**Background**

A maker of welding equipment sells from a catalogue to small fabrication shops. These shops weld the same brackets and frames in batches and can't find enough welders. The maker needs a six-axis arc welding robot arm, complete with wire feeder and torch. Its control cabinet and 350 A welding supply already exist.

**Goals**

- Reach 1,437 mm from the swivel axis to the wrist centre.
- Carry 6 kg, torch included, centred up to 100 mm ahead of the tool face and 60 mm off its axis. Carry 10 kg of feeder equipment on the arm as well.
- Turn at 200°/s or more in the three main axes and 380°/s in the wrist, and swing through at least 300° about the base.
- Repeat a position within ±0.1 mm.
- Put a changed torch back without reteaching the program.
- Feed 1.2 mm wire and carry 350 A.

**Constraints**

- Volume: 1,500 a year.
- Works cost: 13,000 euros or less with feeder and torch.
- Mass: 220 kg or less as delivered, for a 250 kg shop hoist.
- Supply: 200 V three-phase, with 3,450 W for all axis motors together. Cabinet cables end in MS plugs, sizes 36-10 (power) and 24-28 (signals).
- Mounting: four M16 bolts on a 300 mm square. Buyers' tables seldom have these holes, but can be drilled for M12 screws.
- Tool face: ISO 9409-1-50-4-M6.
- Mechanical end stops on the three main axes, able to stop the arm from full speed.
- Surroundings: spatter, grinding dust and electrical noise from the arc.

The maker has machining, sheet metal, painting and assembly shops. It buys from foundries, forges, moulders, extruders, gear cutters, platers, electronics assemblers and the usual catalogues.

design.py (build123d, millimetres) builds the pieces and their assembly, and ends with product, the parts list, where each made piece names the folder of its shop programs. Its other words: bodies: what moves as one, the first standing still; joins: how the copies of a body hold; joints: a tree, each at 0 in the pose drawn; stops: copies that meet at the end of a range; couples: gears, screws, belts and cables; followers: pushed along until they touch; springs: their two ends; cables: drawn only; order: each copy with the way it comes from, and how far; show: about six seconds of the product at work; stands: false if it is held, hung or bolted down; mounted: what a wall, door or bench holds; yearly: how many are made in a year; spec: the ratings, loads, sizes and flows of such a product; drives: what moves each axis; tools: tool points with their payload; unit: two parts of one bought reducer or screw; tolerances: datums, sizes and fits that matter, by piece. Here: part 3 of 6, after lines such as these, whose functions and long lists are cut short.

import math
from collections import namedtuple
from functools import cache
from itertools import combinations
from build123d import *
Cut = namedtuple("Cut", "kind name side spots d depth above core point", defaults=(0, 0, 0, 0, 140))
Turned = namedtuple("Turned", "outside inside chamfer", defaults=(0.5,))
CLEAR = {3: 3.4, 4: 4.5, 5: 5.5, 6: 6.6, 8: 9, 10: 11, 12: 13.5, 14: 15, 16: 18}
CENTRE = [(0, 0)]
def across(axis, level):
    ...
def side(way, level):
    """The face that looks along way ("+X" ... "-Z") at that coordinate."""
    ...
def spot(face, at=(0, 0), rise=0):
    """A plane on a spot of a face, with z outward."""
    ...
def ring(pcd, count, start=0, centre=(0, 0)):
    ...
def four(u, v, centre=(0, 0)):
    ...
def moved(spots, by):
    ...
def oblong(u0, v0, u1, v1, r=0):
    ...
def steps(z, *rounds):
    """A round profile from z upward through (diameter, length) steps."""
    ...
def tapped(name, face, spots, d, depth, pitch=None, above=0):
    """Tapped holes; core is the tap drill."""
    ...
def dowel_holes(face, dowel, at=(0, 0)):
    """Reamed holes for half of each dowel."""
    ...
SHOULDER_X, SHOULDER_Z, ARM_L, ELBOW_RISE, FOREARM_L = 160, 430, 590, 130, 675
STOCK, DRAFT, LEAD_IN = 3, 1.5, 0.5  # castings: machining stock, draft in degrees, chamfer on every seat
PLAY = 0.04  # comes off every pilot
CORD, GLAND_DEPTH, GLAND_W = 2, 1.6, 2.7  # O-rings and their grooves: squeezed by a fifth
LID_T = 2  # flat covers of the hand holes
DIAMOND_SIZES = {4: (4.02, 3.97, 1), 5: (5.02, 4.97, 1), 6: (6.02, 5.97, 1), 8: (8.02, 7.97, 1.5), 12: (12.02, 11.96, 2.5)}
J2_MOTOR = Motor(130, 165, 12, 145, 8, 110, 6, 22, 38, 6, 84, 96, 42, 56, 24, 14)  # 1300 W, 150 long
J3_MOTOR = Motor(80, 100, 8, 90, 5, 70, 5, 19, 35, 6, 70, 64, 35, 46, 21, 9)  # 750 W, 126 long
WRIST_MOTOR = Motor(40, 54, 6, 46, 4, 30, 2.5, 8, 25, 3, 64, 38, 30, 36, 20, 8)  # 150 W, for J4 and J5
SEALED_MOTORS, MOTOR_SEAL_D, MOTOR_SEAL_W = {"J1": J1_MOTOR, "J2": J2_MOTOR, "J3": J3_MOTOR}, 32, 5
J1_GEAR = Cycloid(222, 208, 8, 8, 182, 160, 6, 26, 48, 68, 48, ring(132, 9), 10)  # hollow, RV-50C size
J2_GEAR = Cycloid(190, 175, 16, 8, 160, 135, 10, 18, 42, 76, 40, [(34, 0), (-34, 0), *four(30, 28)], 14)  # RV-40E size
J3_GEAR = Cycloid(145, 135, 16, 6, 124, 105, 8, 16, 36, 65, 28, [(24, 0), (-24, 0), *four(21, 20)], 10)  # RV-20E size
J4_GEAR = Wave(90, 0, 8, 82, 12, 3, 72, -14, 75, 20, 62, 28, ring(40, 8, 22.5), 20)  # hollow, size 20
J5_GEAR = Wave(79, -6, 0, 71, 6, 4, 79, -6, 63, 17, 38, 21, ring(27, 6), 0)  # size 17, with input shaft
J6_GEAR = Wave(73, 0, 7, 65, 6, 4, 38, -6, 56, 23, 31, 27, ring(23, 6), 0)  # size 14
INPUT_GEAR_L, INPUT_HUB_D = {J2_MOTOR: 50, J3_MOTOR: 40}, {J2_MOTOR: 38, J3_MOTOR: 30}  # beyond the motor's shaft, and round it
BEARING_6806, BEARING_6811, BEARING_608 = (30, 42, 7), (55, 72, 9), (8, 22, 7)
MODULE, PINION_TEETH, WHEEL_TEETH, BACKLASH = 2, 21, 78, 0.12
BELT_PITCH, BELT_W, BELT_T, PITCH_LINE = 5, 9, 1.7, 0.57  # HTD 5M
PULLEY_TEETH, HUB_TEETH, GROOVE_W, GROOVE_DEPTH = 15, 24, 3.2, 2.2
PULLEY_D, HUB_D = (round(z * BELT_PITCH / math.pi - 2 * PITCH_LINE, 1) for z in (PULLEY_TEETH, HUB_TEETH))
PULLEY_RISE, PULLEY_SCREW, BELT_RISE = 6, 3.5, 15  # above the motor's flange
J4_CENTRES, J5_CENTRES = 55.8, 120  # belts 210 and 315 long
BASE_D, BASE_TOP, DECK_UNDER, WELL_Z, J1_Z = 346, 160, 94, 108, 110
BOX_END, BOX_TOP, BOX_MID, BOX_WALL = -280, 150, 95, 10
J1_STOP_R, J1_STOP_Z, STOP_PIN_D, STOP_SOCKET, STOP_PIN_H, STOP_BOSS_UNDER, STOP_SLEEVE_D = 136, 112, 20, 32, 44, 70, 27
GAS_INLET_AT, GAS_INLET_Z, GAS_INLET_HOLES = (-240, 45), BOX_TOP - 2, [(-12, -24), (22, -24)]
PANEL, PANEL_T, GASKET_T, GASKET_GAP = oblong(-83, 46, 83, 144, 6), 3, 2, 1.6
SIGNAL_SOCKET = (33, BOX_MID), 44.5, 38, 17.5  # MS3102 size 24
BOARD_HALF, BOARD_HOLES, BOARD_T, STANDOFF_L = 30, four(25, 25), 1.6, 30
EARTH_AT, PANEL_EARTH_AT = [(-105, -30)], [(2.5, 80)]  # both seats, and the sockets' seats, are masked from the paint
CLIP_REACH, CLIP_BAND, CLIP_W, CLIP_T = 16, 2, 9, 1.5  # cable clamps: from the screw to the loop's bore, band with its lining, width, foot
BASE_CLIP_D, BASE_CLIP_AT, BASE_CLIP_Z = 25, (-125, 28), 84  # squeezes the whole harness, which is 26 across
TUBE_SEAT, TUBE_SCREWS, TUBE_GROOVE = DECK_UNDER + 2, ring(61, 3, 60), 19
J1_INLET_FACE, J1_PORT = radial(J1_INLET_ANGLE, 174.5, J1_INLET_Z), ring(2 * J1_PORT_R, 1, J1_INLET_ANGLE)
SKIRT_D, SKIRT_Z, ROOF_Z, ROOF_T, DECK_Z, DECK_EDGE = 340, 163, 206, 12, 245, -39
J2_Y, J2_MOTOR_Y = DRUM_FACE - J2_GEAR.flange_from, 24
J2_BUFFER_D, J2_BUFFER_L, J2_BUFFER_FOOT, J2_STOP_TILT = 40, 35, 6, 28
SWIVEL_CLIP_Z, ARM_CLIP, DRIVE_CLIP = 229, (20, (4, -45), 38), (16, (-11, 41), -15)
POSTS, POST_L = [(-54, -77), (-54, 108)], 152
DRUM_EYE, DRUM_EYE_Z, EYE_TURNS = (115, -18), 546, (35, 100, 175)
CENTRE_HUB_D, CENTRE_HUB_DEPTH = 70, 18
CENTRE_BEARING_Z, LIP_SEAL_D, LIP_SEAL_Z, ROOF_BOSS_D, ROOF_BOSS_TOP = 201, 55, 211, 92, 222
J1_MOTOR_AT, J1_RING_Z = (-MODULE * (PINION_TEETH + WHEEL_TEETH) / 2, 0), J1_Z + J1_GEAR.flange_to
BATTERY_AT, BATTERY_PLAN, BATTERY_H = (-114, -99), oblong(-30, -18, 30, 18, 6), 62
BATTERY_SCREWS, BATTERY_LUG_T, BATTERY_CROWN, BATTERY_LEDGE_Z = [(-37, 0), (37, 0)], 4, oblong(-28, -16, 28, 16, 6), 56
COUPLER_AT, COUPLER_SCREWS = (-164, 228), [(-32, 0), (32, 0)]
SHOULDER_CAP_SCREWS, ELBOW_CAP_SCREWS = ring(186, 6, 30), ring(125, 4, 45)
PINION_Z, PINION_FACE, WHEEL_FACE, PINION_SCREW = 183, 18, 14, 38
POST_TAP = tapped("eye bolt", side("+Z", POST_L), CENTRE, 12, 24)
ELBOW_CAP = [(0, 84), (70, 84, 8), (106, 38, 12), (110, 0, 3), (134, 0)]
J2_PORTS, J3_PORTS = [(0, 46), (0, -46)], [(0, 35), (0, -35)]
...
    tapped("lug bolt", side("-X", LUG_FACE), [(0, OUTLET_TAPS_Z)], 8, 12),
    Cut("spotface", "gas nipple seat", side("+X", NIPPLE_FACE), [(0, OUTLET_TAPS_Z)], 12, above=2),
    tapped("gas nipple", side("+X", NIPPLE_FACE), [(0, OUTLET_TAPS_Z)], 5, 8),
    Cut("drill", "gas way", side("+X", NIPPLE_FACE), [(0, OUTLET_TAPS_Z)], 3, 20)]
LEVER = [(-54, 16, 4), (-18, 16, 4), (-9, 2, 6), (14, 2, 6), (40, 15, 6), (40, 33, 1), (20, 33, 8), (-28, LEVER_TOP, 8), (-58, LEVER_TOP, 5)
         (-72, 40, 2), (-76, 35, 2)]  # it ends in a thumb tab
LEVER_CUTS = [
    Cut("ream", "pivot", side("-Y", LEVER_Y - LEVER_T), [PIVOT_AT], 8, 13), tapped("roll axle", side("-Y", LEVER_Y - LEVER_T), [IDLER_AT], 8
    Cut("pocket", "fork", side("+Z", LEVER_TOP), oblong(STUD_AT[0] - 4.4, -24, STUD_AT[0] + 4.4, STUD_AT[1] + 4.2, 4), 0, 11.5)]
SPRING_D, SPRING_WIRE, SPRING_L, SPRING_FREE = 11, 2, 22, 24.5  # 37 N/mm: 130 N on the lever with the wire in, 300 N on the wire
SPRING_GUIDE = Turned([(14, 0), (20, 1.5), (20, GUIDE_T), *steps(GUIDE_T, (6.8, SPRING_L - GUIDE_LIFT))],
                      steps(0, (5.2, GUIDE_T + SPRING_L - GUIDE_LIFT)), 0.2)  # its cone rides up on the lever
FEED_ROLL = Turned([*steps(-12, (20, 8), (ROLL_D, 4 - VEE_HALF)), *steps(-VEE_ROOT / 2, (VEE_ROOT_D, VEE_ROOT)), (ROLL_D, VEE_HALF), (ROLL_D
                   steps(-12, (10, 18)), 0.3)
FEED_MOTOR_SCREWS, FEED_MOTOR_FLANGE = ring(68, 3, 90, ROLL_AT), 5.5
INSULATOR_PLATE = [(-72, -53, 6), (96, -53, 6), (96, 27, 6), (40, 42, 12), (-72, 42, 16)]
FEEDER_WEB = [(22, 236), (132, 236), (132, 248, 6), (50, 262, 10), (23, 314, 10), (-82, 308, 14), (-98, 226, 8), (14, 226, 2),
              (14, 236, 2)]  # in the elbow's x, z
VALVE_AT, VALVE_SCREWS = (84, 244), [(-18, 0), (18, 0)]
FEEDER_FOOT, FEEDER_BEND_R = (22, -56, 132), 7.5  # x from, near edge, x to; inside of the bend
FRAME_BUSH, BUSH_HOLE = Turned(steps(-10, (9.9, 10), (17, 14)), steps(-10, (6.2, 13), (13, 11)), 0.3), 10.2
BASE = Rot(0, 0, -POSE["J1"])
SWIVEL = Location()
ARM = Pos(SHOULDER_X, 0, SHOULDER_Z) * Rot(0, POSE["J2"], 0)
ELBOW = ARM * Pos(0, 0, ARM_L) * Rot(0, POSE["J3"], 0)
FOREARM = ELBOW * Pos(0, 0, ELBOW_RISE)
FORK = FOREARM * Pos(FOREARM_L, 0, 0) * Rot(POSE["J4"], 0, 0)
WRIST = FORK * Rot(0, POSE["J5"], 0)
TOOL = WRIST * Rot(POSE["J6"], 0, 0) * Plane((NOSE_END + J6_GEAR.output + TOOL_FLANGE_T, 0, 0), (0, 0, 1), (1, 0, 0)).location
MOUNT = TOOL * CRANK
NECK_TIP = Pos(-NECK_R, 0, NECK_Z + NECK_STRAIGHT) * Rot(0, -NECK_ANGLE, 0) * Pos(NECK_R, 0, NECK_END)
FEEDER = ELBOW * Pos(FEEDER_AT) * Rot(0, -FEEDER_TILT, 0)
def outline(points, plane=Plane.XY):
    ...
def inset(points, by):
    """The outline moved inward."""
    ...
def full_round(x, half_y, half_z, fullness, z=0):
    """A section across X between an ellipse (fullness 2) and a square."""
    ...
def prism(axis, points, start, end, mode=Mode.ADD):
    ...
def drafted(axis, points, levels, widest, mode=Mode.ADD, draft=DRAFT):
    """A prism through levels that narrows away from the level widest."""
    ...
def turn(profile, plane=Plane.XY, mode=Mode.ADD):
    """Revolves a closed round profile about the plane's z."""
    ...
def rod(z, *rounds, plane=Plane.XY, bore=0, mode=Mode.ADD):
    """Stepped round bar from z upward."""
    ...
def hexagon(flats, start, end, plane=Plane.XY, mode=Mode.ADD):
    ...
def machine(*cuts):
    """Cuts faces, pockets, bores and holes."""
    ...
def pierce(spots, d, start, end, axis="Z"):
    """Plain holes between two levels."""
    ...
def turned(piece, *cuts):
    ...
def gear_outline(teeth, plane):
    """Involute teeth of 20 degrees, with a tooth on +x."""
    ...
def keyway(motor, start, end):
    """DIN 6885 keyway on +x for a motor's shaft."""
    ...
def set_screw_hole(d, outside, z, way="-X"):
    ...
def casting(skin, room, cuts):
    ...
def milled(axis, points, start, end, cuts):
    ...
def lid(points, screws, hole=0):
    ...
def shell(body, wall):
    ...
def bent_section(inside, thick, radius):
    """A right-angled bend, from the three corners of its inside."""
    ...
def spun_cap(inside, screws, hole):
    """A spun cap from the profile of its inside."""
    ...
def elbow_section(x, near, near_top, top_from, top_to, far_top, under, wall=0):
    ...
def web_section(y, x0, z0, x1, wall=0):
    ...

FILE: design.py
@cache
def elbow_skin():
    with BuildPart() as skin:
        prism("Y", J3_DOG, *J3_DOG_Y)
        for face in J3_STOP_FACES:
            rod(-STOCK, (J3_BUFFER_D, 2 * STOCK), plane=face.plane)
        rod(0, (COLLAR_ROOM_D, 70), plane=COLLAR_FACE.plane, mode=Mode.SUBTRACT)
        loft([elbow_section(*row) for row in ELBOW_ROWS], ruled=True)
        loft([web_section(*row) for row in ELBOW_WEB], ruled=True)
        turn(ELBOW_DRUM, spot(side("+Y", 0)))
        turn([(0, -30), (62, -30), (56, 2), (0, 2)], COLLAR_FACE.plane)
    return skin.part


@cache
def elbow_room():
    with BuildPart() as room:
        loft([elbow_section(*row, wall=ELBOW_WALL) for row in [*ELBOW_ROWS[:1], (62, *ELBOW_ROWS[1][1:]), (75, *ELBOW_ROWS[2][1:]), ELBOW_ROWS[3]]],
             ruled=True)
        loft([web_section(*row, wall=ELBOW_WALL) for row in ELBOW_WEB], ruled=True)
        prism("Y", oblong(ELBOW_REAR + 13, -80, ELBOW_FRONT - 16, ELBOW_TOP - 11, 5), -110, 70, Mode.INTERSECT)
        rod(-70, (156, 70 + J3_MOTOR_Y + STOCK + 1), plane=spot(side("+Y", 0)), mode=Mode.SUBTRACT)
        rod(-22, (52, 30), plane=COLLAR_FACE.plane, mode=Mode.SUBTRACT)
        prism("X", J3_DOG_PAD, *J3_DOG_PAD_X, Mode.SUBTRACT)
        drafted("Y", inset(HAND_LID, -2), (HAND_RIM_Y, ELBOW_FAR), ELBOW_FAR, Mode.SUBTRACT, 3)
        turn(ELBOW_DRUM_ROOM, spot(side("+Y", 0)))
        prism("X", REAR_MOUTH, 0, ELBOW_REAR + 20)
        rod(-25, (74, 40), plane=spot(side("+X", ELBOW_FRONT), (0, ELBOW_RISE)))
        extrude(outline(ACCESS_HOLE, PLUG_FACE.plane.offset(1)), 14, dir=-PLUG_FACE.out)
    return room.part


def make_elbow_housing():
    return casting(elbow_skin(), elbow_room(), ELBOW_CUTS + ELBOW_SIDE_HOLES)


def make_access_cover():
    return lid(ACCESS_LID, ACCESS_LID_SCREWS, ACCESS_PLUG_D)


def make_hand_hole_cover():
    return lid(HAND_LID, HAND_LID_SCREWS)


PLUG_RISE = PLUG_BRACKET_Y + PLUG_BRACKET_T - WRIST_PLUG_Y

PLUG_WINDOWS = [four(high / 2 + SOCKET_WALL + 0.1, wide / 2 + SOCKET_WALL + PLUG_EAR, (z, PLUG_RISE))
                for levels, wide, high in (POWER_PLUG, ENCODER_PLUG) for z in levels]


def make_plug_bracket():
    t, (x0, y0, x1, y1) = PLUG_BRACKET_T, PLUG_BRACKET
    with BuildPart() as bracket:
        prism("Y", bent_section([(x0, t), (x1, t), (x1, PLUG_BRACKET_H)], t, t), y0, y1)
        prism("Z", oblong(x0, y0, x1 + 10, y1, 4), 0, PLUG_BRACKET_H, Mode.INTERSECT)
        pierce(PLUG_BRACKET_SCREWS, CLEAR[3], 0, t)
        for window in PLUG_WINDOWS:
            prism("X", window, x1, x1 + t, Mode.SUBTRACT)
    return bracket.part


@cache
def guard_body(wall=0):
    with BuildPart() as body:
        if wall:
            turn([(0, -1), (GUARD_ROOT_D - 2 * wall, -1), (GUARD_TIP_D - 2 * wall, GUARD_L + 1), (0, GUARD_L + 1)])
        else:
            turn([(0, 0), *steps(0, (FOREARM_PILOT - 0.3, GUARD_FLANGE_T)), (GUARD_ROOT_D, GUARD_FLANGE_T, 1), (GUARD_TIP_D, GUARD_L - 0.5),
                  (GUARD_TIP_D - 1, GUARD_L), (0, GUARD_L)])
            prism("Z", oblong(-20, GUARD_FLAT_Y - 5, 20, GUARD_FLAT_Y), 0, GUARD_FLANGE_T, Mode.SUBTRACT)
    return body.part


def make_shaft_guard():
    return shell(guard_body, GUARD_WALL)


def make_elbow_cap():
    return spun_cap(ELBOW_CAP, ELBOW_CAP_SCREWS, CLEAR[4])


def make_bulkhead():
    with BuildPart() as plate:
        prism("X", REAR_OUTLINE, 0, ELBOW_REAR)
        machine(*BULKHEAD_CUTS, WELD_CLIP_TAP)
    return plate.part


def scallop(at, way, top, wall):
    """The room for a screw's head, open along way; with a wall, the boss round it."""
    half, floor = 5 + wall, -1 if wall else COVER_SEAT
    aside, back, mouth = Vector(-way.Y, way.X) * half, Vector(*at) - way * half, Vector(*at) + way * 25
    plan = [(p.X, p.Y, r) for p, r in ((back - aside, half - 0.5), (mouth - aside, 0), (mouth + aside, 0), (back + aside, half - 0.5))]
    with BuildPart() as room:
        drafted("Z", plan, (floor, top), floor, draft=-2)
        if not wall:
            fillet(room.edges().group_by(Axis.Z)[0], COVER_WALL / 2)
    return room.part


def crowned_body(plan, rows, screws, outward, wall, ruled):
    """A crowned cover on z = 0 with a scallop for each screw; with a wall, the room inside it, its corners rounded."""
    slopes = [math.atan2(b[1] - a[1], b[0] - a[0]) for a, b in zip([rows[0], *rows], [*rows[1:], rows[-1]])]
    levels = [(z - wall * math.sin(s), by + wall * math.cos(s)) for (z, by), s in zip(rows, slopes)]
    levels[0], levels[-1] = (-bool(wall) * 0.5, levels[0][1]), (rows[-1][0] - wall, levels[-1][1])
    with BuildPart() as body:
        loft([outline(inset(plan, by), across("Z", z)) for z, by in levels], ruled=ruled)
        if wall and ruled:
            fillet(body.edges().filter_by(Plane.XY).filter_by(lambda e: e.center().Z > 0), wall)
        for at in screws:
            add(scallop(at, Vector(*outward(at)).normalized(), rows[-1][0] + 1, wall), mode=Mode.SUBTRACT)
            if wall:
                fillet(body.edges(Select.NEW).filter_by(lambda e: e.center().Z > 0), wall / 2)
        if not wall:
            pierce(screws, CLEAR[4], 0, COVER_SEAT)
    return body.part


@cache
def rear_cover_body(wall=0):
    return crowned_body([(y, z, 16) for y, z, _ in REAR_OUTLINE], REAR_COVER_ROWS, REAR_COVER_SCREWS, lambda at: (at[0], 0), wall, True)


def make_rear_cover():
    return shell(rear_cover_body, COVER_WALL)


def make_motor_plate():
    with BuildPart() as plate:
        prism("Z", MOTOR_PLATE, 0, MOTOR_PLATE_T)
        with BuildSketch():
            Circle(WRIST_MOTOR.pilot / 2 + 0.15)
            with Locations(*MOTOR_PLATE_SLOTS):
                SlotOverall(SLOT_L, CLEAR[4])
            with Locations(*ring(WRIST_MOTOR.pcd, 4, 45)):
                Circle(WRIST_MOTOR.bolt / 2)
        extrude(amount=MOTOR_PLATE_T, mode=Mode.SUBTRACT)
    return plate.part


# ---------------------------------------------------------------- forearm
@cache
def forearm_skin():
    h, shoulder = FLANGE_HALF, across("X", FLANGE_FRONT - SCALLOP_BREAK)
    flange = [(-h, -h, 9), (h, -h, 9), (h + 1.2, 0), (h, h, 9), (-h, h, 9), (-h - 1.2, 0)]
    with BuildPart() as corners:
        with BuildSketch(shoulder):
            with Locations(*FLANGE_BOLTS):
                Circle(SCALLOP_D / 2)
        extrude(amount=3)
        extrude(outline(flange, shoulder), 3, dir=shoulder.z_dir, taper=45, mode=Mode.SUBTRACT)
    with BuildPart() as skin:
        loft([full_round(x, half, half, fullness) for x, half, fullness in FOREARM_ROWS])
        prism("X", flange, ELBOW_FRONT - 4 - STOCK, FLANGE_FRONT + 2)
        fillet(skin.edges(Select.NEW), 2.1)
        add(corners.part, mode=Mode.SUBTRACT)
        loft([full_round(x, half, 12, 2.4, top - 12) for x, half, top in BLISTER])
    return skin.part


@cache
def forearm_room():
    with BuildPart() as room:
        turn(FOREARM_ROOM, spot(side("+X", 0)))
    return room.part


def make_forearm_tube():
    return casting(forearm_skin(), forearm_room(), [*FOREARM_CUTS, FOREARM_ZERO_HOLE])


def tube(d, wall, start, end):
    with BuildPart() as part:
        with BuildSketch(Plane.XY.offset(start)):
            Circle(d / 2)
            Circle(d / 2 - wall, mode=Mode.SUBTRACT)
        extrude(amount=end - start)
    return part.part


HUB_TAPS = [set_screw_hole(5, 42, HUB_SCREW, way) for way in ("-X", "-Y")]
SHAFT_FLATS = [Cut("face", "set screw flat", side(way, sign * (SHAFT_D / 2 - 0.5)), oblong(-15, -HUB_SCREW - 5, 15, -HUB_SCREW + 5), above=0.5)
               for way, sign in (("-X", -1), ("+Y", 1))]


def make_roll_shaft():
    return turned(ROLL_SHAFT, *SHAFT_FLATS)


def make_cable_sleeve():
    return turned(CABLE_SLEEVE)


def make_sleeve_bush():
    return turned(SLEEVE_BUSH)


def make_roll_pulley():
    with BuildPart() as pulley:
        add(turned(HUB, *HUB_TAPS))
        with BuildSketch(Plane.XY.offset(HUB_TEETH_FROM)):
            with PolarLocations(HUB_D / 2, HUB_TEETH):
                SlotOverall(2 * GROOVE_DEPTH, GROOVE_W)
        extrude(amount=15, mode=Mode.SUBTRACT)
    return pulley.part


# ---------------------------------------------------------------- wrist
@cache
def fork_skin():
    with BuildPart() as skin:
        loft([full_round(*row) for row in FORK_ROWS])
        extrude(skin.faces().sort_by(Axis.X)[-1], 190, dir=(1, 0, 0))
        prism("Y", FORK_SIDE, -FORK_HALF - STOCK, FORK_HALF + STOCK, Mode.INTERSECT)
    return skin.part


@cache
def fork_room():
    """The motor's room with its two windows, and the gap between the cheeks."""
    with BuildPart() as room:
        prism("Y", FORK_ROOM, -35, 35)
        fillet(room.edges().filter_by(Plane.XZ), 10)
        prism("Y", FORK_WINDOWS[0], -70, 0)
        prism("Y", FORK_WINDOWS[1], 0, 70)
        prism("Z", [(FORK_WEB, -FORK_GAP, 5), (70, -FORK_GAP), (70, FORK_GAP), (FORK_WEB, FORK_GAP, 5)], -60, 60)
        rod(-70, (57, 140), plane=spot(side("+Y", 0)))
    return room.part


def make_wrist_fork():
    return casting(fork_skin(), fork_room(), FORK_CUTS + FORK_ZERO_HOLES)


@cache
def side_cover_body(wall=0):
    return crowned_body(SIDE_COVER, SIDE_COVER_ROWS, SIDE_COVER_SCREWS, lambda at: (min(at[0] + 123, 0), at[1]), wall, False)


def make_side_cover():
    return shell(side_cover_body, COVER_WALL)


def make_bearing_retainer():
    outside, inside, thick = RETAINER
    with BuildPart() as retainer:
        rod(0, (outside, thick), bore=inside)
        pierce(RETAINER_SCREWS, CLEAR[3], 0, thick)
    return retainer.part


@cache
def wrist_skin():
    with BuildPart() as skin:
        drafted("Y", WRIST_SIDE, (-WRIST_HALF, 0, WRIST_HALF), 0)
        fillet(skin.edges().filter_by(lambda e: abs(e.center().Y) > WRIST_HALF - 0.1 and e.center().X < WRIST_END), 7)
    return skin.part


@cache
def wrist_room():
    with BuildPart() as room:
        turn([(0, J5_SCREW_Y + 2), (72, J5_SCREW_Y + 2, 5), (72, 25, 5), (34, 25), (34, 50), (0, 50)], spot(side("+Y", 0)))
        turn([(0, 10), (26, 10), (26, 34), (62, 46, 8), (62, 140), (0, 140)], spot(side("+X", 0)))
        prism("Y", oblong(10, -28, 60, 28, 5), -10, 12)
    return room.part


def make_wrist_body():
    return casting(wrist_skin(), wrist_room(), [*WRIST_CUTS, WRIST_ZERO_HOLE])


def make_wrist_journal():
    return turned(JOURNAL, *JOURNAL_CUTS)


def make_wrist_nose():
    with BuildPart() as nose:
        add(turned(NOSE, *NOSE_CUTS, NOSE_ZERO_HOLE))
        prism("Z", inset(NOSE_FLANGE, -0.1), -5, NOSE_L + 1, Mode.INTERSECT)
    return nose.part


def make_tool_flange():
    return turned(TOOL_FLANGE, *TOOL_FLANGE_CUTS, TOOL_ZERO_HOLE)


# ---------------------------------------------------------------- torch
def make_torch_bracket():
    return milled("Z", TORCH_BRACKET, -3, CRANK_TOP, TORCH_BRACKET_CUTS)


def make_torch_clamp():
    return milled("Z", CLAMP, CLAMP_Z, -SENSOR_L, CLAMP_CUTS)


def make_clamp_cap():
    return milled("Z", CLAMP_CAP, CLAMP_Z, -SENSOR_L, CLAMP_CAP_CUTS)


def make_torch_sleeve():
    return turned(TORCH_SLEEVE, SLEEVE_KEY_HOLE)


def make_torch_body():
    return turned(TORCH_BODY, *TORCH_BODY_HOLES)


def make_torch_neck():
    with BuildPart() as neck:
        with BuildLine(Plane.XZ):
            straight = Line((0, NECK_SEAT), (0, NECK_Z + NECK_STRAIGHT))
            bend = JernArc(straight @ 1, straight % 1, NECK_R, NECK_ANGLE)
            Line(bend @ 1, bend @ 1 + (bend % 1) * (NECK_END + HOLDER_FROM - 2))
        with BuildSketch(Plane.XY.offset(NECK_SEAT)):
            Circle(NECK_D / 2)
            Circle(NECK_BORE / 2, mode=Mode.SUBTRACT)
        sweep()
        rod(NECK_Z + 1, (16 - PLAY, NECK_SEAT - NECK_Z - 1), (27, 4), bore=NECK_BORE)
        rod(-NECK_KEY.length / 2, (NECK_KEY.d - 0.02, NECK_KEY.length / 2), plane=Plane((*NECK_KEY.spots[0], NECK_SEAT)))
        rod(HOLDER_FROM - 2, (18, 2), (14, 11), plane=Plane(NECK_TIP), bore=NECK_BORE)
    return neck.part


def make_neck_nut():
    return turned(Turned(steps(-12, (36, 20)), steps(-12, (30, 16), (NECK_D + 0.6, 4))))


def make_tip_holder():
    return turned(TIP_HOLDER, TIP_TAP, NECK_TAP, *GAS_PORTS, *HOLDER_FLATS)


def make_nozzle_insulator():
    return turned(INSULATOR)


def make_gas_nozzle():
    return turned(NOZZLE)


# ---------------------------------------------------------------- wire feeder
def on_bracket(spots):
    """Spots of the feeder, in the elbow's x and z."""
    points = [(Pos(FEEDER_AT) * Rot(0, -FEEDER_TILT, 0) * Pos(x, 0, z)).position for x, z in spots]
    return [(p.X, p.Z) for p in points]


WEB_Y = FEEDER_AT[1] + FRAME_BACK + FRAME_T + INSULATOR_T
WEB_HOLES = [(on_bracket(FRAME_SCREWS), BUSH_HOLE), (on_bracket([ROLL_AT]), 24.3)]
WEB_TAPS = [(on_bracket(FEED_MOTOR_SCREWS), 4), (moved(VALVE_SCREWS, VALVE_AT), 4)]


def make_feeder_bracket():
    t, (x0, near, x1) = FEEDER_BRACKET_T, FEEDER_FOOT
    with BuildPart() as bracket:
        prism("X", bent_section([(near, ELBOW_TOP + t), (WEB_Y, ELBOW_TOP + t), (WEB_Y, FEEDER_WEB[0][1])], t, FEEDER_BEND_R), x0, x1)
        prism("Y", FEEDER_WEB, WEB_Y, WEB_Y + t)
        pierce(FEEDER_BRACKET_SCREWS, CLEAR[6], ELBOW_TOP, ELBOW_TOP + t)
        for spots, d in [*WEB_HOLES, *WEB_TAPS]:
            pierce(spots, d, WEB_Y, WEB_Y + t, "Y")
    return bracket.part


def make_feeder_insulator():
    with BuildPart() as plate:
        prism("Z", INSULATOR_PLATE, 0, INSULATOR_T)
        pierce(FRAME_SCREWS, BUSH_HOLE, 0, INSULATOR_T)
        pierce([ROLL_AT], 16, 0, INSULATOR_T)
    return plate.part


def make_frame_bush():
    return turned(FRAME_BUSH)


def make_feeder_frame():
    return milled("Y", FRAME, -18, FRAME_BACK + FRAME_T, FRAME_CUTS)


def make_outlet_cap():
    return milled("Y", OUTLET_CAP, -18, -CLAMP_GAP, OUTLET_CAP_CUTS)


def make_wire_outlet():
    return turned(OUTLET, *OUTLET_CUTS, LINER_TAP)


def make_pressure_lever():
    return milled("Y", LEVER, LEVER_Y - LEVER_T, LEVER_Y - 0.1, LEVER_CUTS)


FEED_ROLL_TAP = tapped("set screw", side("-X", -10), [(0, -8)], 4, 7)


def make_feed_roll():
    return turned(FEED_ROLL, FEED_ROLL_TAP)


def make_spring_guide():
    return turned(SPRING_GUIDE)


def make_pressure_spring():
    return tube(SPRING_D, SPRING_WIRE, 0, SPRING_L)


# ---------------------------------------------------------------- standard parts
CAP_HEAD = {3: (5.5, 2.5), 4: (7, 3), 5: (8.5, 4), 6: (10, 5), 8: (13, 6), 10: (16, 8), 12: (18, 10), 14: (21, 12)}  # head, key


@cache
def make_screw(standard, d, length):
    shank = [(0, -length), (0.8 * d, -length), (d, 0.1 * d - length), (d, 0)]
    with BuildPart() as screw:
        if standard == "ISO4762":
            head, key = CAP_HEAD[d]
            turn([*shank, (head, 0), (head, 0.9 * d), (head - 0.2 * d, d), (0, d)])
            hexagon(key, 0.45 * d, d, mode=Mode.SUBTRACT)
        elif standard == "ISO7380":
            turn([*shank, (1.9 * d, 0), (1.9 * d, 0.15 * d), (1.1 * d, 0.55 * d, 0.4 * d), (0, 0.55 * d)])
            hexagon(0.62 * d, 0.2 * d, d, mode=Mode.SUBTRACT)
        elif standard == "ISO4017":
            turn([*shank, (0, 0)])
            hexagon(*{8: (13, 0, 5.3), 16: (24, 0, 10)}[d])
        else:
            turn([*shank, (0, 0)])
            hexagon(d / 2, -d / 2, 0, mode=Mode.SUBTRACT)
    return screw.part


def make_dowel(d, length):
    return turned(Turned(steps(0, (d, length)), [], d / 10))


def make_diamond_pin(d, length):
    """A dowel whose upper half is relieved to two lands on y, so that it gives along x."""
    shank, head, land = DIAMOND_SIZES[d]
    with BuildPart() as pin:
        add(turned(Turned(steps(0, (shank, length / 2), (head, length / 2)), [], d / 10)))
        for way in (1, -1):
            flank = [(land / 2, head / 2), (0.4 * d, 0), (land / 2, -head / 2), (land / 2, -d), (d, -d), (d, d), (land / 2, d)]
            prism("Z", [(way * x, y) for x, y in flank], length / 2, length, Mode.SUBTRACT)
    return pin.part


def make_ring(bore, outside, width):
    return tube(outside, (outside - bore) / 2, 0, width)


def make_bearing_ring(bearing, inner):
    """One ring of a ball bearing; the outer takes in the balls, which run in the inner's groove."""
    bore, outside, width = bearing
    land, third = bore + 0.3 * (outside - bore), width / 3
    with BuildPart() as part:
        if inner:
            rod(0, (land, third), (land - 1, third), (land, third), bore=bore)
        else:
            turn([(outside, 0), *steps(0, (land + 0.1, third + 0.05), (land - 0.9, third - 0.1), (land + 0.1, third + 0.05)), (outside, width)])
            for z in (0, width - 0.3):
                rod(z, (outside - 0.3 * (outside - bore), 0.3), mode=Mode.SUBTRACT)
    return part.part


def make_o_ring(bore, cord=CORD):
    with BuildPart() as seal:
        Torus((bore + cord) / 2, cord / 2)
    return seal.part


def make_lip_seal():
    with BuildPart() as seal:
        turn([(LIP_SEAL_D, 0), (LIP_SEAL_D, 8), (47, 8), (44.4, 3), (44.4, 1.5), (48.5, 1.5), (49.5, 6), (52, 6), (52, 0)])
    return seal.part


def make_fork_end_cap():
    with BuildPart() as cap:
        turn([(0, -1), (50.5, -1), (50.5, -7.5), (49.3, -8), (47.9, -8), (47.9, -2.2), (0, -2.2)])
    return cap.part


def make_access_plug():
    with BuildPart() as plug:
        turn([(0, 1.5), (25, 1.5), (25, 0), (ACCESS_PLUG_D, 0), (ACCESS_PLUG_D, -LID_T), (ACCESS_PLUG_D + 1.4, -LID_T), (19, -LID_T - 2.5),
              (16.6, -LID_T - 2.5), (16.6, 0), (0, 0)])
    return plug.part


def round_part(z, *rounds, bore=0, flats=None, socket=None):
    """A stepped round fitting, with a hexagon or a hexagon socket (across flats, from, to)."""
    with BuildPart() as part:
        rod(z, *rounds)
        if flats:
            hexagon(*flats)
        if socket:
            hexagon(*socket, mode=Mode.SUBTRACT)
        if bore:
            rod(z, (bore, sum(length for _, length in rounds)), mode=Mode.SUBTRACT)
    return part.part


def make_eye_bolt():
    with BuildPart() as bolt:
        turn([(0, -20.5), (12, -20.5), (12, 0), (30, 0), (30, 5), (16, 10), (0, 10)])
        with Locations((0, 0, 27.5)):
            Torus(21, 6, rotation=(90, 0, 0))
    return bolt.part


def make_stop_bumper(d, length):
    with BuildPart() as bumper:
        turn([(9, 0), (d - 4, 0), (d, length / 2, 40), (d - 6, length, 2), (15, length), (15, J2_BUFFER_FOOT), (9, J2_BUFFER_FOOT)])
    return bumper.part


def make_j3_bumper():
    return turned(Turned(steps(0, (J3_BUFFER_D, J3_BUFFER_L)), steps(0, (CLEAR[5], J3_BUFFER_FOOT), (10, J3_BUFFER_L - J3_BUFFER_FOOT))))


def make_socket(size):
    _, flange, shell_d, half = size
    with BuildPart() as socket:
        prism("Z", oblong(-flange / 2, -flange / 2, flange / 2, flange / 2, 4), 0, 3)
        rod(-12, (shell_d, 34))
        rod(8, (shell_d - 5, 14), mode=Mode.SUBTRACT)
        prism("Z", oblong(-1.5, shell_d / 2 - 4.5, 1.5, shell_d / 2 - 1), 8, 21)
        pierce(four(half, half), CLEAR[3], 0, 3)
    return socket.part


SPACER_TAP = tapped("board screw", side("+Z", STANDOFF_L), CENTRE, 3, 7)

def make_spacer():
    with BuildPart() as spacer:
        hexagon(5.5, 0, STANDOFF_L)
        rod(-PANEL_T, (3, PANEL_T))
        machine(SPACER_TAP)
    return spacer.part


def make_gas_inlet():
    with BuildPart() as unit:
        prism("Z", oblong(-30, -32, 36, 22, 8), 0, 5)
        prism("Y", [(-30, 5), (20, 5), (20, 34, 2), (-8, 34, 2), (-30, 16, 2)], -14, 22)
        prism("Z", oblong(-6, -8, 18, 18, 3), 34, 48)
        prism("Z", oblong(22, -4, 35, 18, 3), 5, 58)
        rod(0, (16, 10), (10, 14), plane=Plane((-30, 10, 11), (0, 1, 0), (-1, 0, 0)))
        rod(-16, (8, 16))
        pierce(GAS_INLET_HOLES, CLEAR[5], 0, 5)
    return unit.part


def make_battery_pack():
    with BuildPart() as pack:
        prism("Z", inset(BATTERY_PLAN, 4.6), 0, BATTERY_LEDGE_Z - COVER_WALL - 0.5)
    return pack.part


def make_weld_coupler():
    with BuildPart() as coupler:
        prism("Z", oblong(-40, -13, 40, 13, 4), 0, 4)
        prism("Z", oblong(-24, -12, 24, 12, 3), 4, 24)
        rod(-24, (32, 48), plane=Plane((0, 0, 22), (0, 1, 0), (1, 0, 0)))
        pierce(COUPLER_SCREWS, CLEAR[4], 0, 4)
    return coupler.part


WELD_CABLE_D, SADDLE_D = 18, 17.5


def clip_eye(bore):
    return -bore / 2 - CLIP_REACH, 0, bore / 2 + CLIP_BAND


def make_cable_clamp(bore, screw):
    """A rubber-lined band that is wrapped round the cable; the screw draws its two ends together."""
    x, _, z = clip_eye(bore)
    with BuildPart() as clamp:
        prism("Z", [(x, -CLIP_W / 2), (CLIP_W / 2, -CLIP_W / 2, 4), (CLIP_W / 2, CLIP_W / 2, 4), (x, CLIP_W / 2)], 0, CLIP_T)
        rod(-CLIP_W / 2, (2 * z - 0.1, CLIP_W), plane=Plane((x, 0, z), (1, 0, 0), (0, 1, 0)), bore=bore)
        prism("Y", [(x + 1, 4), (x + 4, 0.65), (-7, 0.65), (-7, 0.85), (x + 4.2, 0.85), (x + 2, 4)], -CLIP_W, CLIP_W, Mode.SUBTRACT)
        pierce(CENTRE, CLEAR[screw], 0, CLIP_T)
    return clamp.part


def make_wrist_plug(size, play=0.05):
    """One corner is cut off, as its key."""
    u, v = size[1] / 2 - play, size[2] / 2 - play
    with BuildPart() as plug:
        prism("Z", [(-u, -v), (u, -v), (u, v - 2), (u - 2, v), (-u, v)], -PLUG_REAR, PLUG_NOSE)
    return plug.part


def make_wrist_socket(size):
    """A panel housing with a flange and two spring ears."""
    u, v, t = size[1] / 2 + SOCKET_WALL, size[2] / 2 + SOCKET_WALL, PLUG_BRACKET_T
    ear = [(-0.1, -SOCKET_REAR), (0.9, -SOCKET_REAR), (PLUG_EAR + 0.4, 0), (PLUG_EAR - 0.05, 0), (PLUG_EAR - 0.05, t - 0.3), (1.3, t - 0.3),
           (1.3, -1), (-0.1, 1 - SOCKET_REAR)]
    with BuildPart() as socket:
        prism("Z", oblong(-u, -v, u, v), -SOCKET_REAR, SOCKET_FRONT)
        prism("Z", oblong(-u - 2 * PLUG_EAR, -v, u + 2 * PLUG_EAR, v), t, t + 1.5)
        for hand in (1, -1):
            prism("Y", [(hand * (u + x), z) for x, z in ear], -2, 2)
        add(make_wrist_plug(size, play=0), mode=Mode.SUBTRACT)
    return socket.part


def make_lead_coupling():
    return round_part(-WALL_COUPLING_L - LEAD_STUB, (8, LEAD_STUB), (12, WALL_COUPLING_L + WALL_HEXAGON), (8, LEAD_STUB), flats=(15, 0, WALL_HEXAGON))


def make_lead_plug():
    reach, _, rise = LEAD_EXIT
    with BuildPart() as plug:
        rod(0, (LEAD_PLUG_D + 1, LEAD_STUB + 1), (LEAD_PLUG_D, rise + LEAD_PLUG_D / 2 - LEAD_STUB - 1))
        rod(0, (LEAD_PLUG_D - 2, reach), plane=Plane((0, 0, rise), (0, 1, 0), (1, 0, 0)))
        rod(0, (8, LEAD_STUB + 1.5), mode=Mode.SUBTRACT)
    return plug.part


COUPLING_TAPS = tapped("clamp screws", side("+Y", -0.75), [(COUPLING_SCREW_AT[0], z * (COUPLING_HUB + COUPLING_GAP) / 2) for z in (-1, 1)], 5, 22)


def make_roll_coupling():
    """Two slit hubs, and the pack of discs between them."""
    half, y = COUPLING_HUB + COUPLING_GAP / 2, COUPLING_SCREW_AT[1]
    with BuildPart() as coupling:
        rod(-half, (COUPLING_D, COUPLING_HUB), (COUPLING_D - 6, COUPLING_GAP), (COUPLING_D, COUPLING_HUB), bore=SHAFT_D)
        for z in (-half, COUPLING_GAP / 2):
            prism("Z", oblong(0, -0.75, COUPLING_D, 0.75), z, z + COUPLING_HUB, Mode.SUBTRACT)
        pierce(COUPLING_TAPS.spots, CLEAR[5], 0, y, "Y")
        pierce(COUPLING_TAPS.spots, 9.5, y, COUPLING_D / 2, "Y")
        machine(COUPLING_TAPS)
    return coupling.part


def make_tension_stud():
    with BuildPart() as stud:
        rod(0, (5, STUD_L))
        rod(-STUD_W / 2, (STUD_EYE_D, STUD_W), plane=Plane.YZ)
        pierce(CENTRE, 5.05, -STUD_W, STUD_W, "X")
    return stud.part


def make_liner_nipple():
    with BuildPart() as nipple:
        add(round_part(OUTLET_TIP - 8, (5, 15), (LINER_D - 0.2, 23), bore=1.6, flats=(7, OUTLET_TIP - 3, OUTLET_TIP)))
        turn([(0, OUTLET_TIP - 8), (4.2, OUTLET_TIP - 8), (1.6, OUTLET_TIP - 3), (0, OUTLET_TIP - 3)], mode=Mode.SUBTRACT)
    return nipple.part


def make_gas_union():
    with BuildPart() as union:
        rod(-16, (7, 8), (12, 8), (14, 26))
        hexagon(17, 0, 6)
        rod(0, (11, 24), plane=Plane((0, 0, 19), (0, 1, 0), (1, 0, 0)))
    return union.part


def make_gas_valve():
    with BuildPart() as valve:
        prism("Z", oblong(-24, -8, 24, 8, 3), 0, 2)
        prism("Z", oblong(-12, -12, 12, 12, 2), 2, 46)
        rod(-13, (10, 26), plane=Plane((0, 0, 38), (0, 1, 0), (1, 0, 0)))
        pierce(VALVE_SCREWS, CLEAR[4], 0, 2)
    return valve.part


def make_cable_lug():
    with BuildPart() as lug:
        rod(0, (22, LUG_T))
        prism("Z", oblong(0, -8, 24, 8), 0, LUG_T)
        rod(20, (18, 20), plane=Plane((0, 0, 9), (0, 1, 0), (1, 0, 0)))
        pierce(CENTRE, 8.4, 0, LUG_T)
    return lug.part


def make_earth_lug():
    with BuildPart() as lug:
        rod(0, (8, 1))
        prism("Z", oblong(0, -2, 9, 2), 0, 1)
        prism("Z", oblong(6, -2, 9, 2), 0, 4)
        rod(6, (5, 10), plane=Plane((0, 0, 5), (0, 1, 0), (1, 0, 0)))
        pierce(CENTRE, 4.3, 0, 1)
    return lug.part


def make_feed_motor():
    with BuildPart() as motor:
        rod(-82, (40, 14), (54, 38), (58, 30 - FEED_MOTOR_FLANGE), (78, FEED_MOTOR_FLANGE), (24, 4))
        pierce(moved(FEED_MOTOR_SCREWS, (0, ROLL_D / 2)), CLEAR[4], -FEED_MOTOR_FLANGE, 0)
        rod(-20, (20.1, 8.1), (10.1, 16), mode=Mode.SUBTRACT)
    return motor.part


def make_feed_shaft():
    with BuildPart() as shaft:
        rod(-19.95, (20, 8), (10 - PLAY, 52))
        prism("Z", oblong(-6, -5, -4.5, 5), 19, 41, Mode.SUBTRACT)
    return shaft.part


SENSOR_TAPS = [tapped("foot", side("+Z", 0), SENSOR_SCREWS, 5, 10), tapped("head", side("-Z", -SENSOR_L), CLAMP_SCREWS, 6, 13)]


def make_shock_sensor():
    with BuildPart() as sensor:
        turn([(0, -SENSOR_L), (40, -SENSOR_L), (40, -42), (48, -39, 1), (40, -35, 1), (48, -31, 1), (42, -27), (SENSOR_D, -27, 1), (SENSOR_D, 0),
              (0, 0)], Plane((SENSOR_X, 0, 0)))
        machine(*SENSOR_TAPS, dowel_holes(side("+Z", 0), SENSOR_DOWEL), dowel_holes(side("-Z", -SENSOR_L), CLAMP_DOWEL))
    return sensor.part


CABLE_END_TAP = tapped("union thread", side("-Z", 0), CENTRE, 16, 18, 1.5)
FEEDER_END, TORCH_END = [(0, 0), (34, 0, 2), (36, 18), (33, 20), (37, 22), (39, 52), (36, 54), (41, 56), (47, 100, 20), (42, 140), (0, 140)], [(0, 0),
        (22, 0), (22, 22), (30, 24, 1), (30, 104, 3), (24, 112), (0, 112)]
TORCH_END_SCREWS = [spot(side("-Y", -13), (0, z)) for z in (30, 98)]  # they close the two shells of its sleeve


def make_cable_end(profile, screws=()):
    with BuildPart() as end:
        turn(profile)
        for plane in screws:
            rod(0, (8, 3), plane=plane, mode=Mode.SUBTRACT)
            turn([(0, 0), (6, 0), (6, 2, 1), (0, 2)], plane)
            hexagon(2, 0.5, 2, plane, Mode.SUBTRACT)
        machine(CABLE_END_TAP)
        rod(0, (8, profile[-1][1]), mode=Mode.SUBTRACT)
    return end.part


def make_contact_tip():
    with BuildPart() as tip:
        turn([(1.4, -8), (6, -8), (6, 0), (8, 0), (8, CONTACT_TIP_L - 10), (5, CONTACT_TIP_L), (1.4, CONTACT_TIP_L)])
    return tip.part


# ---------------------------------------------------------------- servo motors: flange on z = 0, shaft up, plugs on +x
def bearing_places(motor):
    """Outside diameter and width of the rotor's bearings, and where each begins."""
    width = motor.shaft / 2
    return 2 * motor.shaft, width, (-2 - width, 2 - motor.stator)


def rear_plug(motor):
    """The J2 and J3 motors lie in bores, so their power plug goes on the rear face, beside the brake: this is where its lead leaves."""
    return 1.2 * motor.plug, motor.brake_d / 2 + motor.plug / 2 + 2, -motor.stator - motor.plug / 2 - 6


def make_stator(motor):
    half, (outside, width, levels) = motor.square / 2, bearing_places(motor)
    notch = motor.pcd / math.sqrt(8) - CAP_HEAD[motor.bolt][0] / 2 - 1
    with BuildPart() as stator:
        prism("Z", oblong(-half, -half, half, half), -motor.stator, 0)
        rod(-motor.stator, (motor.corner, motor.stator), mode=Mode.INTERSECT)
        pilot = motor.pilot - PLAY
        rod(0, *([(pilot, 2), (motor.pilot - 2.4, 2), (pilot, motor.pilot_l - 4)] if motor.pilot_l > 4 else [(pilot, motor.pilot_l)]))
        if motor in (J2_MOTOR, J3_MOTOR):
            (x, y, z), r = rear_plug(motor), motor.plug / 2 + 1
            prism("Z", oblong(-motor.plug, y - r, 0.4 * motor.plug, y + r), z + r, -motor.stator)
            prism("Z", oblong(-motor.plug - 1, y - r, x, y + r, 1), z - r, z + r)
        else:
            prism("Z", oblong(half - 1, -0.7 * motor.plug, half + motor.plug, 0.7 * motor.plug), 2 - motor.stator, 2 - motor.stator + 1.5 * motor.plug)
        machine(*[Cut("pocket", "corner", side("-Z", -motor.flange), oblong(a * notch, b * notch, a * (half + 9), b * (half + 9), 3),
                      above=motor.stator) for a, b in four(1, 1)],
                Cut("bore", "bolts", side("+Z", 0), ring(motor.pcd, 4, 45), CLEAR[motor.bolt], motor.flange))
        rod(-motor.stator, (motor.shaft + 1, 2), (outside, width), (0.55 * motor.square + 1, levels[0] - levels[1] - width), (outside, width),
            (motor.shaft + 1, 12), mode=Mode.SUBTRACT)
        if motor in SEALED_MOTORS.values():
            machine(Cut("seat", "seal seat", side("+Z", motor.pilot_l), CENTRE, MOTOR_SEAL_D, MOTOR_SEAL_W))
    return stator.part


def make_motor_seal(motor):
    """Its rubber rim is 0.3 tight in the pilot, and its lip faces the grease."""
    rim, lip, w = MOTOR_SEAL_D + 0.3, motor.shaft - 0.6, MOTOR_SEAL_W
    with BuildPart() as seal:
        turn([(rim, 0), (rim, w), (rim - 2, w), (rim - 2, 1.5), (lip + 4, 1.5), (lip + 3, w - 0.5), (lip, w - 0.5), (lip, w - 1.5), (lip + 2, 0)],
             Plane.XY.offset(motor.pilot_l - w))
    return seal.part


def make_motor_bearing(motor):
    outside, width, _ = bearing_places(motor)
    return make_ring(motor.shaft, outside, width)


def keyed_shaft(motor, start, end):
    rod(start, (motor.shaft - PLAY, end - start))
    prism("Z", oblong(0, -motor.key / 2, motor.shaft / 2 + motor.key / 2 - 0.5, motor.key / 2), end - 0.6 * motor.shaft_l, end - 1)


def shaft_tap(motor):
    return tapped("centre screw", side("+Z", motor.shaft_l), CENTRE, motor.key, 12)


def make_rotor(motor):
    _, width, levels = bearing_places(motor)
    with BuildPart() as rotor:
        keyed_shaft(motor, 6 - motor.stator - motor.brake - motor.encoder, motor.shaft_l)
        rod(levels[1] + width + 0.05, (1.3 * motor.shaft, 2), (0.55 * motor.square, levels[0] - levels[1] - width - 4.1), (1.3 * motor.shaft, 2))
        if motor in (J2_MOTOR, J3_MOTOR):
            machine(shaft_tap(motor))
    return rotor.part


def make_brake(motor):
    return tube(motor.brake_d, (motor.brake_d - motor.shaft - 0.5) / 2, -motor.stator - motor.brake, -motor.stator)


def make_encoder(motor):
    top, r = -motor.stator - motor.brake, motor.encoder_d / 2
    with BuildPart() as encoder:
        turn([(0, top - motor.encoder), (2 * r, top - motor.encoder, 2), (2 * r, top), (motor.shaft + 0.5, top),
              (motor.shaft + 0.5, top - motor.encoder + 5), (0, top - motor.encoder + 5)])
        prism("Z", oblong(r - 2, -5, r + 7, 5), top - 14, top - 3)
    return encoder.part


# ---------------------------------------------------------------- cycloidal reducers: output face on z = 0, body below
def main_bearings(gear):
    return -gear.proud - 14, 6 - gear.length


def carrier_taps(gear):
    return tapped("output bolts", side("+Z", 0), gear.spots, gear.thread, 1.5 * gear.thread + 3)


def make_cycloid_case(gear):
    pilot, rear = gear.pilot - PLAY, gear.length - gear.flange_to
    with BuildPart() as case:
        rod(-gear.length, (pilot, rear - 9), (gear.pilot - 2 * GLAND_DEPTH, GLAND_W), (pilot, 9 - GLAND_W),
            (gear.flange_d, gear.flange_to - gear.flange_from), (gear.pilot - 1, gear.flange_from - gear.proud), bore=gear.carrier + 0.2)
        for z in main_bearings(gear):
            rod(z, (gear.carrier + 8, 10), mode=Mode.SUBTRACT)
        pierce(ring(gear.pcd, gear.bolts, 22.5), CLEAR[gear.bolt], -gear.flange_to, -gear.flange_from)
    return case.part


def case_groove(gear):
    return Pos(0, 0, GLAND_W / 2 - 9 - gear.flange_to)


def make_main_bearing(gear):
    return make_ring(gear.carrier - 10, gear.carrier + 8, 10)


def make_carrier(gear, dowel):
    with BuildPart() as carrier:
        rod(1 - gear.length, (gear.carrier - PLAY, gear.length - 1), bore=gear.bore)
        for z in main_bearings(gear):
            rod(z - 0.05, (gear.carrier + 8, 10.1), bore=gear.carrier - 10.1, mode=Mode.SUBTRACT)
        if gear is J1_GEAR:
            machine(Cut("seat", "centre gear", side("-Z", 1 - gear.length), CENTRE, CENTRE_HUB_D + 0.1, CENTRE_HUB_DEPTH - 0.95))
            turn([(0, 0), (gear.bore + 2, 0), (gear.bore - 2, -4), (0, -4)], mode=Mode.SUBTRACT)
            pierce([(x, -y) for x, y in J1_PORT], 10, -gear.length, 0)
        else:
            pierce(J2_PORTS if gear is J2_GEAR else J3_PORTS, 14, -gear.length, 0)
        if gear is J3_GEAR:
            rod(-gear.length, (INPUT_HUB_D[J3_MOTOR] + 2, 28), mode=Mode.SUBTRACT)
        machine(carrier_taps(gear), dowel_holes(side("+Z", 0), dowel))
    return carrier.part


def make_centre_gear():
    top, (bore, _, width) = PINION_Z + (PINION_FACE + WHEEL_FACE) / 2, BEARING_6811
    with BuildPart() as wheel:
        extrude(gear_outline(WHEEL_TEETH, Plane.XY.offset(top).rotated((0, 0, 180 / WHEEL_TEETH))), WHEEL_FACE, dir=(0, 0, -1))
        rod(J1_Z + J1_GEAR.length - CENTRE_HUB_DEPTH, (CENTRE_HUB_D, 30))
        chamfer(wheel.edges().sort_by(Axis.Z)[0], LEAD_IN)
        turn([(0, top), *steps(top, (59, CENTRE_BEARING_Z - top), (bore + 0.01, width - 1)), (bore - 1, CENTRE_BEARING_Z + width),
              (0, CENTRE_BEARING_Z + width)])
        rod(J1_Z, (47, 110), mode=Mode.SUBTRACT)
    return wheel.part


def make_input_gear(motor):
    start = motor.pilot_l + 2
    with BuildPart() as pinion:
        rod(start, (INPUT_HUB_D[motor], motor.shaft_l + 8 - start), (motor.shaft, INPUT_GEAR_L[motor] - 8), bore=CLEAR[motor.key])
        rod(start, (motor.shaft, motor.shaft_l - start), mode=Mode.SUBTRACT)
        keyway(motor, start, motor.shaft_l)
    return pinion.part


# ---------------------------------------------------------------- strain wave units: mounting face on z = 0, output up
def output_taps(gear):
    return tapped("output screws", side("+Z", gear.output), gear.spots, 4, 8.5)


def make_wave_case(gear):
    rounds = [(gear.rear_d - PLAY, gear.flange_from - gear.rear), (gear.flange_d, gear.flange_to - gear.flange_from),
              (gear.front_d - PLAY, gear.front - gear.flange_to)]
    with BuildPart() as case:
        rod(gear.rear, *[r for r in rounds if r[1]])
        rod(gear.rear, (SHAFT_D + 0.1 if gear.bore else 16.1, 2), (gear.output_d + 0.2, gear.front - gear.rear - 9), (gear.output_d + 8, 5),
            (gear.output_d + 0.2, 2), mode=Mode.SUBTRACT)
        pierce(ring(gear.pcd, gear.bolts), CLEAR[gear.bolt], gear.flange_from, gear.flange_to)
    return case.part


def make_crossed_rollers(gear):
    return tube(gear.output_d + 8, 5, gear.front - 7, gear.front - 2)


def make_flexspline(gear, dowel):
    d = gear.output_d - PLAY
    with BuildPart() as cup:
        rod(gear.rear + 2.5, (d, gear.front - gear.rear - 9.55), (gear.output_d - 2.1, 5.1), (d, gear.output - gear.front + 1.95), bore=gear.bore)
        rod(gear.rear, (gear.output_d - 4, gear.output - 11.5 - gear.rear), mode=Mode.SUBTRACT)
        machine(output_taps(gear), dowel_holes(side("+Z", gear.output), dowel))
    return cup.part


def make_wave_generator(gear):
    with BuildPart() as generator:
        rod(gear.rear + 2.1, (gear.output_d - 4.1, 8), (SHAFT_D if gear.bore else 16, gear.output - gear.rear - 21.7))
        if gear is J4_GEAR:
            rod(SHAFT_TO + COUPLING_GAP - J4_X, (SHAFT_D - PLAY, 25))
            rod(-40, (gear.bore, 80), mode=Mode.SUBTRACT)
        elif gear is J5_GEAR:
            rod(gear.rear, (16, 3))
            rod(-27, (WRIST_MOTOR.shaft - PLAY, 22))
            prism("Z", oblong(0, -1.5, 5, 1.5), -25, -11)
        else:
            rod(-15, (16, 12))
            rod(-15, (WRIST_MOTOR.shaft, 20), mode=Mode.SUBTRACT)
            keyway(WRIST_MOTOR, -15, 5)
    return generator.part


PULLEY_TAP = tapped("set screw", side("-X", -9), [(0, PULLEY_SCREW)], 4, 6)


def make_pulley(flanged=True):
    """The driven pulleys have no flanges, so that a slackened belt slides off sideways."""
    teeth = (PULLEY_D, BELT_W + 2)
    with BuildPart() as pulley:
        rod(0, *([(18, 7), (28, 1), teeth, (28, 1)] if flanged else [(18, 8), teeth]), bore=WRIST_MOTOR.shaft)
        with BuildSketch(Plane.XY.offset(8)):
            with PolarLocations(PULLEY_D / 2, PULLEY_TEETH):
                SlotOverall(2 * GROOVE_DEPTH, GROOVE_W)
        extrude(amount=BELT_W + 2, mode=Mode.SUBTRACT)
        keyway(WRIST_MOTOR, 0, 20)
        machine(PULLEY_TAP)
    return pulley.part


def make_belt(large, centres):
    """From the motor's pulley at the origin to the other on +x; its teeth lie in the grooves."""
    lean = math.asin((large - PULLEY_D) / 2 / centres)
    with BuildPart() as belt:
        with BuildSketch(Plane.XY.offset(BELT_RISE)):
            for grow, mode in ((BELT_T, Mode.ADD), (0.05, Mode.SUBTRACT)):
                r0, r1 = PULLEY_D / 2 + grow, large / 2 + grow
                a, b = (-r0 * math.sin(lean), r0 * math.cos(lean)), (centres - r1 * math.sin(lean), r1 * math.cos(lean))
                with BuildLine():
                    Line(a, b)
                    ThreePointArc(b, (centres + r1, 0), (b[0], -b[1]))
                    Line((b[0], -b[1]), (a[0], -a[1]))
                    ThreePointArc((a[0], -a[1]), (-r0, 0), a)
                make_face(mode=mode)
        extrude(amount=BELT_W)
    return belt.part


# ---------------------------------------------------------------- where the units sit
X, Y, Z = Vector(1, 0, 0), Vector(0, 1, 0), Vector(0, 0, 1)


def seat(frame, at, z_dir, x_dir):
    return frame * Plane(at, x_dir, z_dir).location


def on(frame, face, spots=CENTRE, rise=0):
    return [frame * spot(face, at, rise).location for at in spots]


def over(frame, cuts, name, rise, way=None):
    """Places above the holes of that name, on what is screwed down there."""
    return [place for cut in cuts if cut.name == name and (way is None or cut.side.out == way) for place in on(frame, cut.side, cut.spots, rise)]


J1_CARRIER_SEAT, J1_CASE_SEAT = seat(BASE, (0, 0, J1_Z), -Z, X), seat(SWIVEL, (0, 0, J1_Z), -Z, X)
J2_CARRIER_SEAT, J2_CASE_SEAT = seat(ARM, (0, J2_Y, 0), -Y, X), seat(SWIVEL, (SHOULDER_X, J2_Y, SHOULDER_Z), -Y, X)
J3_CARRIER_SEAT, J3_CASE_SEAT = seat(ARM, (0, J3_Y, ARM_L), -Y, X), seat(ELBOW, (0, J3_Y, 0), -Y, X)
J4_CASE_SEAT, J4_OUTPUT_SEAT = seat(FOREARM, (J4_X, 0, 0), X, Y), seat(FORK, (J4_X - FOREARM_L, 0, 0), X, Y)
J5_CASE_SEAT, J5_OUTPUT_SEAT = seat(FORK, (0, J5_Y, 0), Y, X), seat(WRIST, (0, J5_Y, 0), Y, -X)
J6_CASE_SEAT, J6_OUTPUT_SEAT = seat(WRIST, (NOSE_END, 0, 0), X, Y), TOOL * Pos(0, 0, -TOOL_FLANGE_T - J6_GEAR.output)
M1 = seat(SWIVEL, (*J1_MOTOR_AT, DECK_Z), -Z, Y)
M2 = seat(SWIVEL, (SHOULDER_X, J2_MOTOR_Y, SHOULDER_Z), -Y, -X)
M3 = seat(ELBOW, (0, J3_MOTOR_Y, 0), -Y, X)
M4 = seat(ELBOW, (0, *J4_MOTOR_AT), -X, -Z)
M5 = seat(FORK, (-J5_CENTRES, J5_MOTOR_Y, 0), -Y, -X)
M6 = seat(WRIST, (J6_MOTOR_X, 0, 0), X, Z)
PINION_SEAT = Pos(*J1_MOTOR_AT, PINION_Z)
PANEL_SEAT = seat(BASE, (BOX_END - GASKET_GAP - PANEL_T, 0, 0), X, Y)
PANEL_FACE = side("-X", BOX_END - GASKET_GAP - PANEL_T)
BOARD_SEAT = PANEL_SEAT * Pos(*SIGNAL_SOCKET[0], PANEL_T + STANDOFF_L)
EARTH_SEAT, BASE_CLIP_SEAT = seat(BASE, (*EARTH_AT[0], TUBE_SEAT), -Z, -X), seat(BASE, (*BASE_CLIP_AT, BASE_CLIP_Z), -Z, Y)
PANEL_EARTH_SEAT = seat(PANEL_SEAT, (*PANEL_EARTH_AT[0], PANEL_T), Z, Y)
ARM_CLIP_SEAT, DRIVE_CLIP_SEAT = (Pos(*at, SWIVEL_CLIP_Z) * Rot(0, 0, angle + 180) for _, at, angle in (ARM_CLIP, DRIVE_CLIP))
STOP_PIN_SEAT, DOG_SEAT = BASE * Pos(J1_STOP_R, 0, J1_STOP_Z), Pos(0, 0, J1_RING_Z)
EYE_SEATS = [place * Rot(0, 0, angle)
             for place, angle in zip(on(SWIVEL, POST_TAP.side, POSTS, DECK_Z) + on(SWIVEL, side("+Z", DRUM_EYE_Z), [DRUM_EYE]), EYE_TURNS)]
PLUG_BRACKET_SEAT = seat(ELBOW, (0, PLUG_BRACKET_Y + PLUG_BRACKET_T, 0), -Y, X)
POWER_PLUG_SEATS, ENCODER_PLUG_SEATS = ([seat(ELBOW, (PLUG_BRACKET[2], WRIST_PLUG_Y, z), X, Y) for z in size[0]] for size in (POWER_PLUG, ENCODER_PLUG))
SHAFT_SEAT, HUB_SEAT = seat(FOREARM, (0, 0, 0), X, Y), seat(FOREARM, (0, 0, 0), -X, Y)
COUPLING_SEAT = SHAFT_SEAT * Pos(0, 0, SHAFT_TO + COUPLING_GAP / 2)
PULLEY_SEATS = [M4 * Pos(0, 0, PULLEY_RISE), M5 * Pos(0, 0, PULLEY_RISE), seat(FORK, (0, J5_MOTOR_Y - PULLEY_RISE, 0), -Y, X)]
JOURNAL_SEAT, NOSE_SEAT = seat(WRIST, (0, JOURNAL_Y, 0), Y, X), seat(WRIST, (WRIST_END, 0, 0), X, Y)
TORCH_SEAT, OUTLET_SEAT = MOUNT * Pos(TORCH_X, 0, 0), seat(FEEDER, (0, 0, 0), X, Y)
FEEDER_BACK = FRAME_BACK + FRAME_T + INSULATOR_T + FEEDER_BRACKET_T
FEED_MOTOR_SEAT, ROLL_SEAT = seat(FEEDER, (0, FEEDER_BACK, ROLL_AT[1]), -Y, X), seat(FEEDER, (0, 0, ROLL_AT[1]), -Y, X)
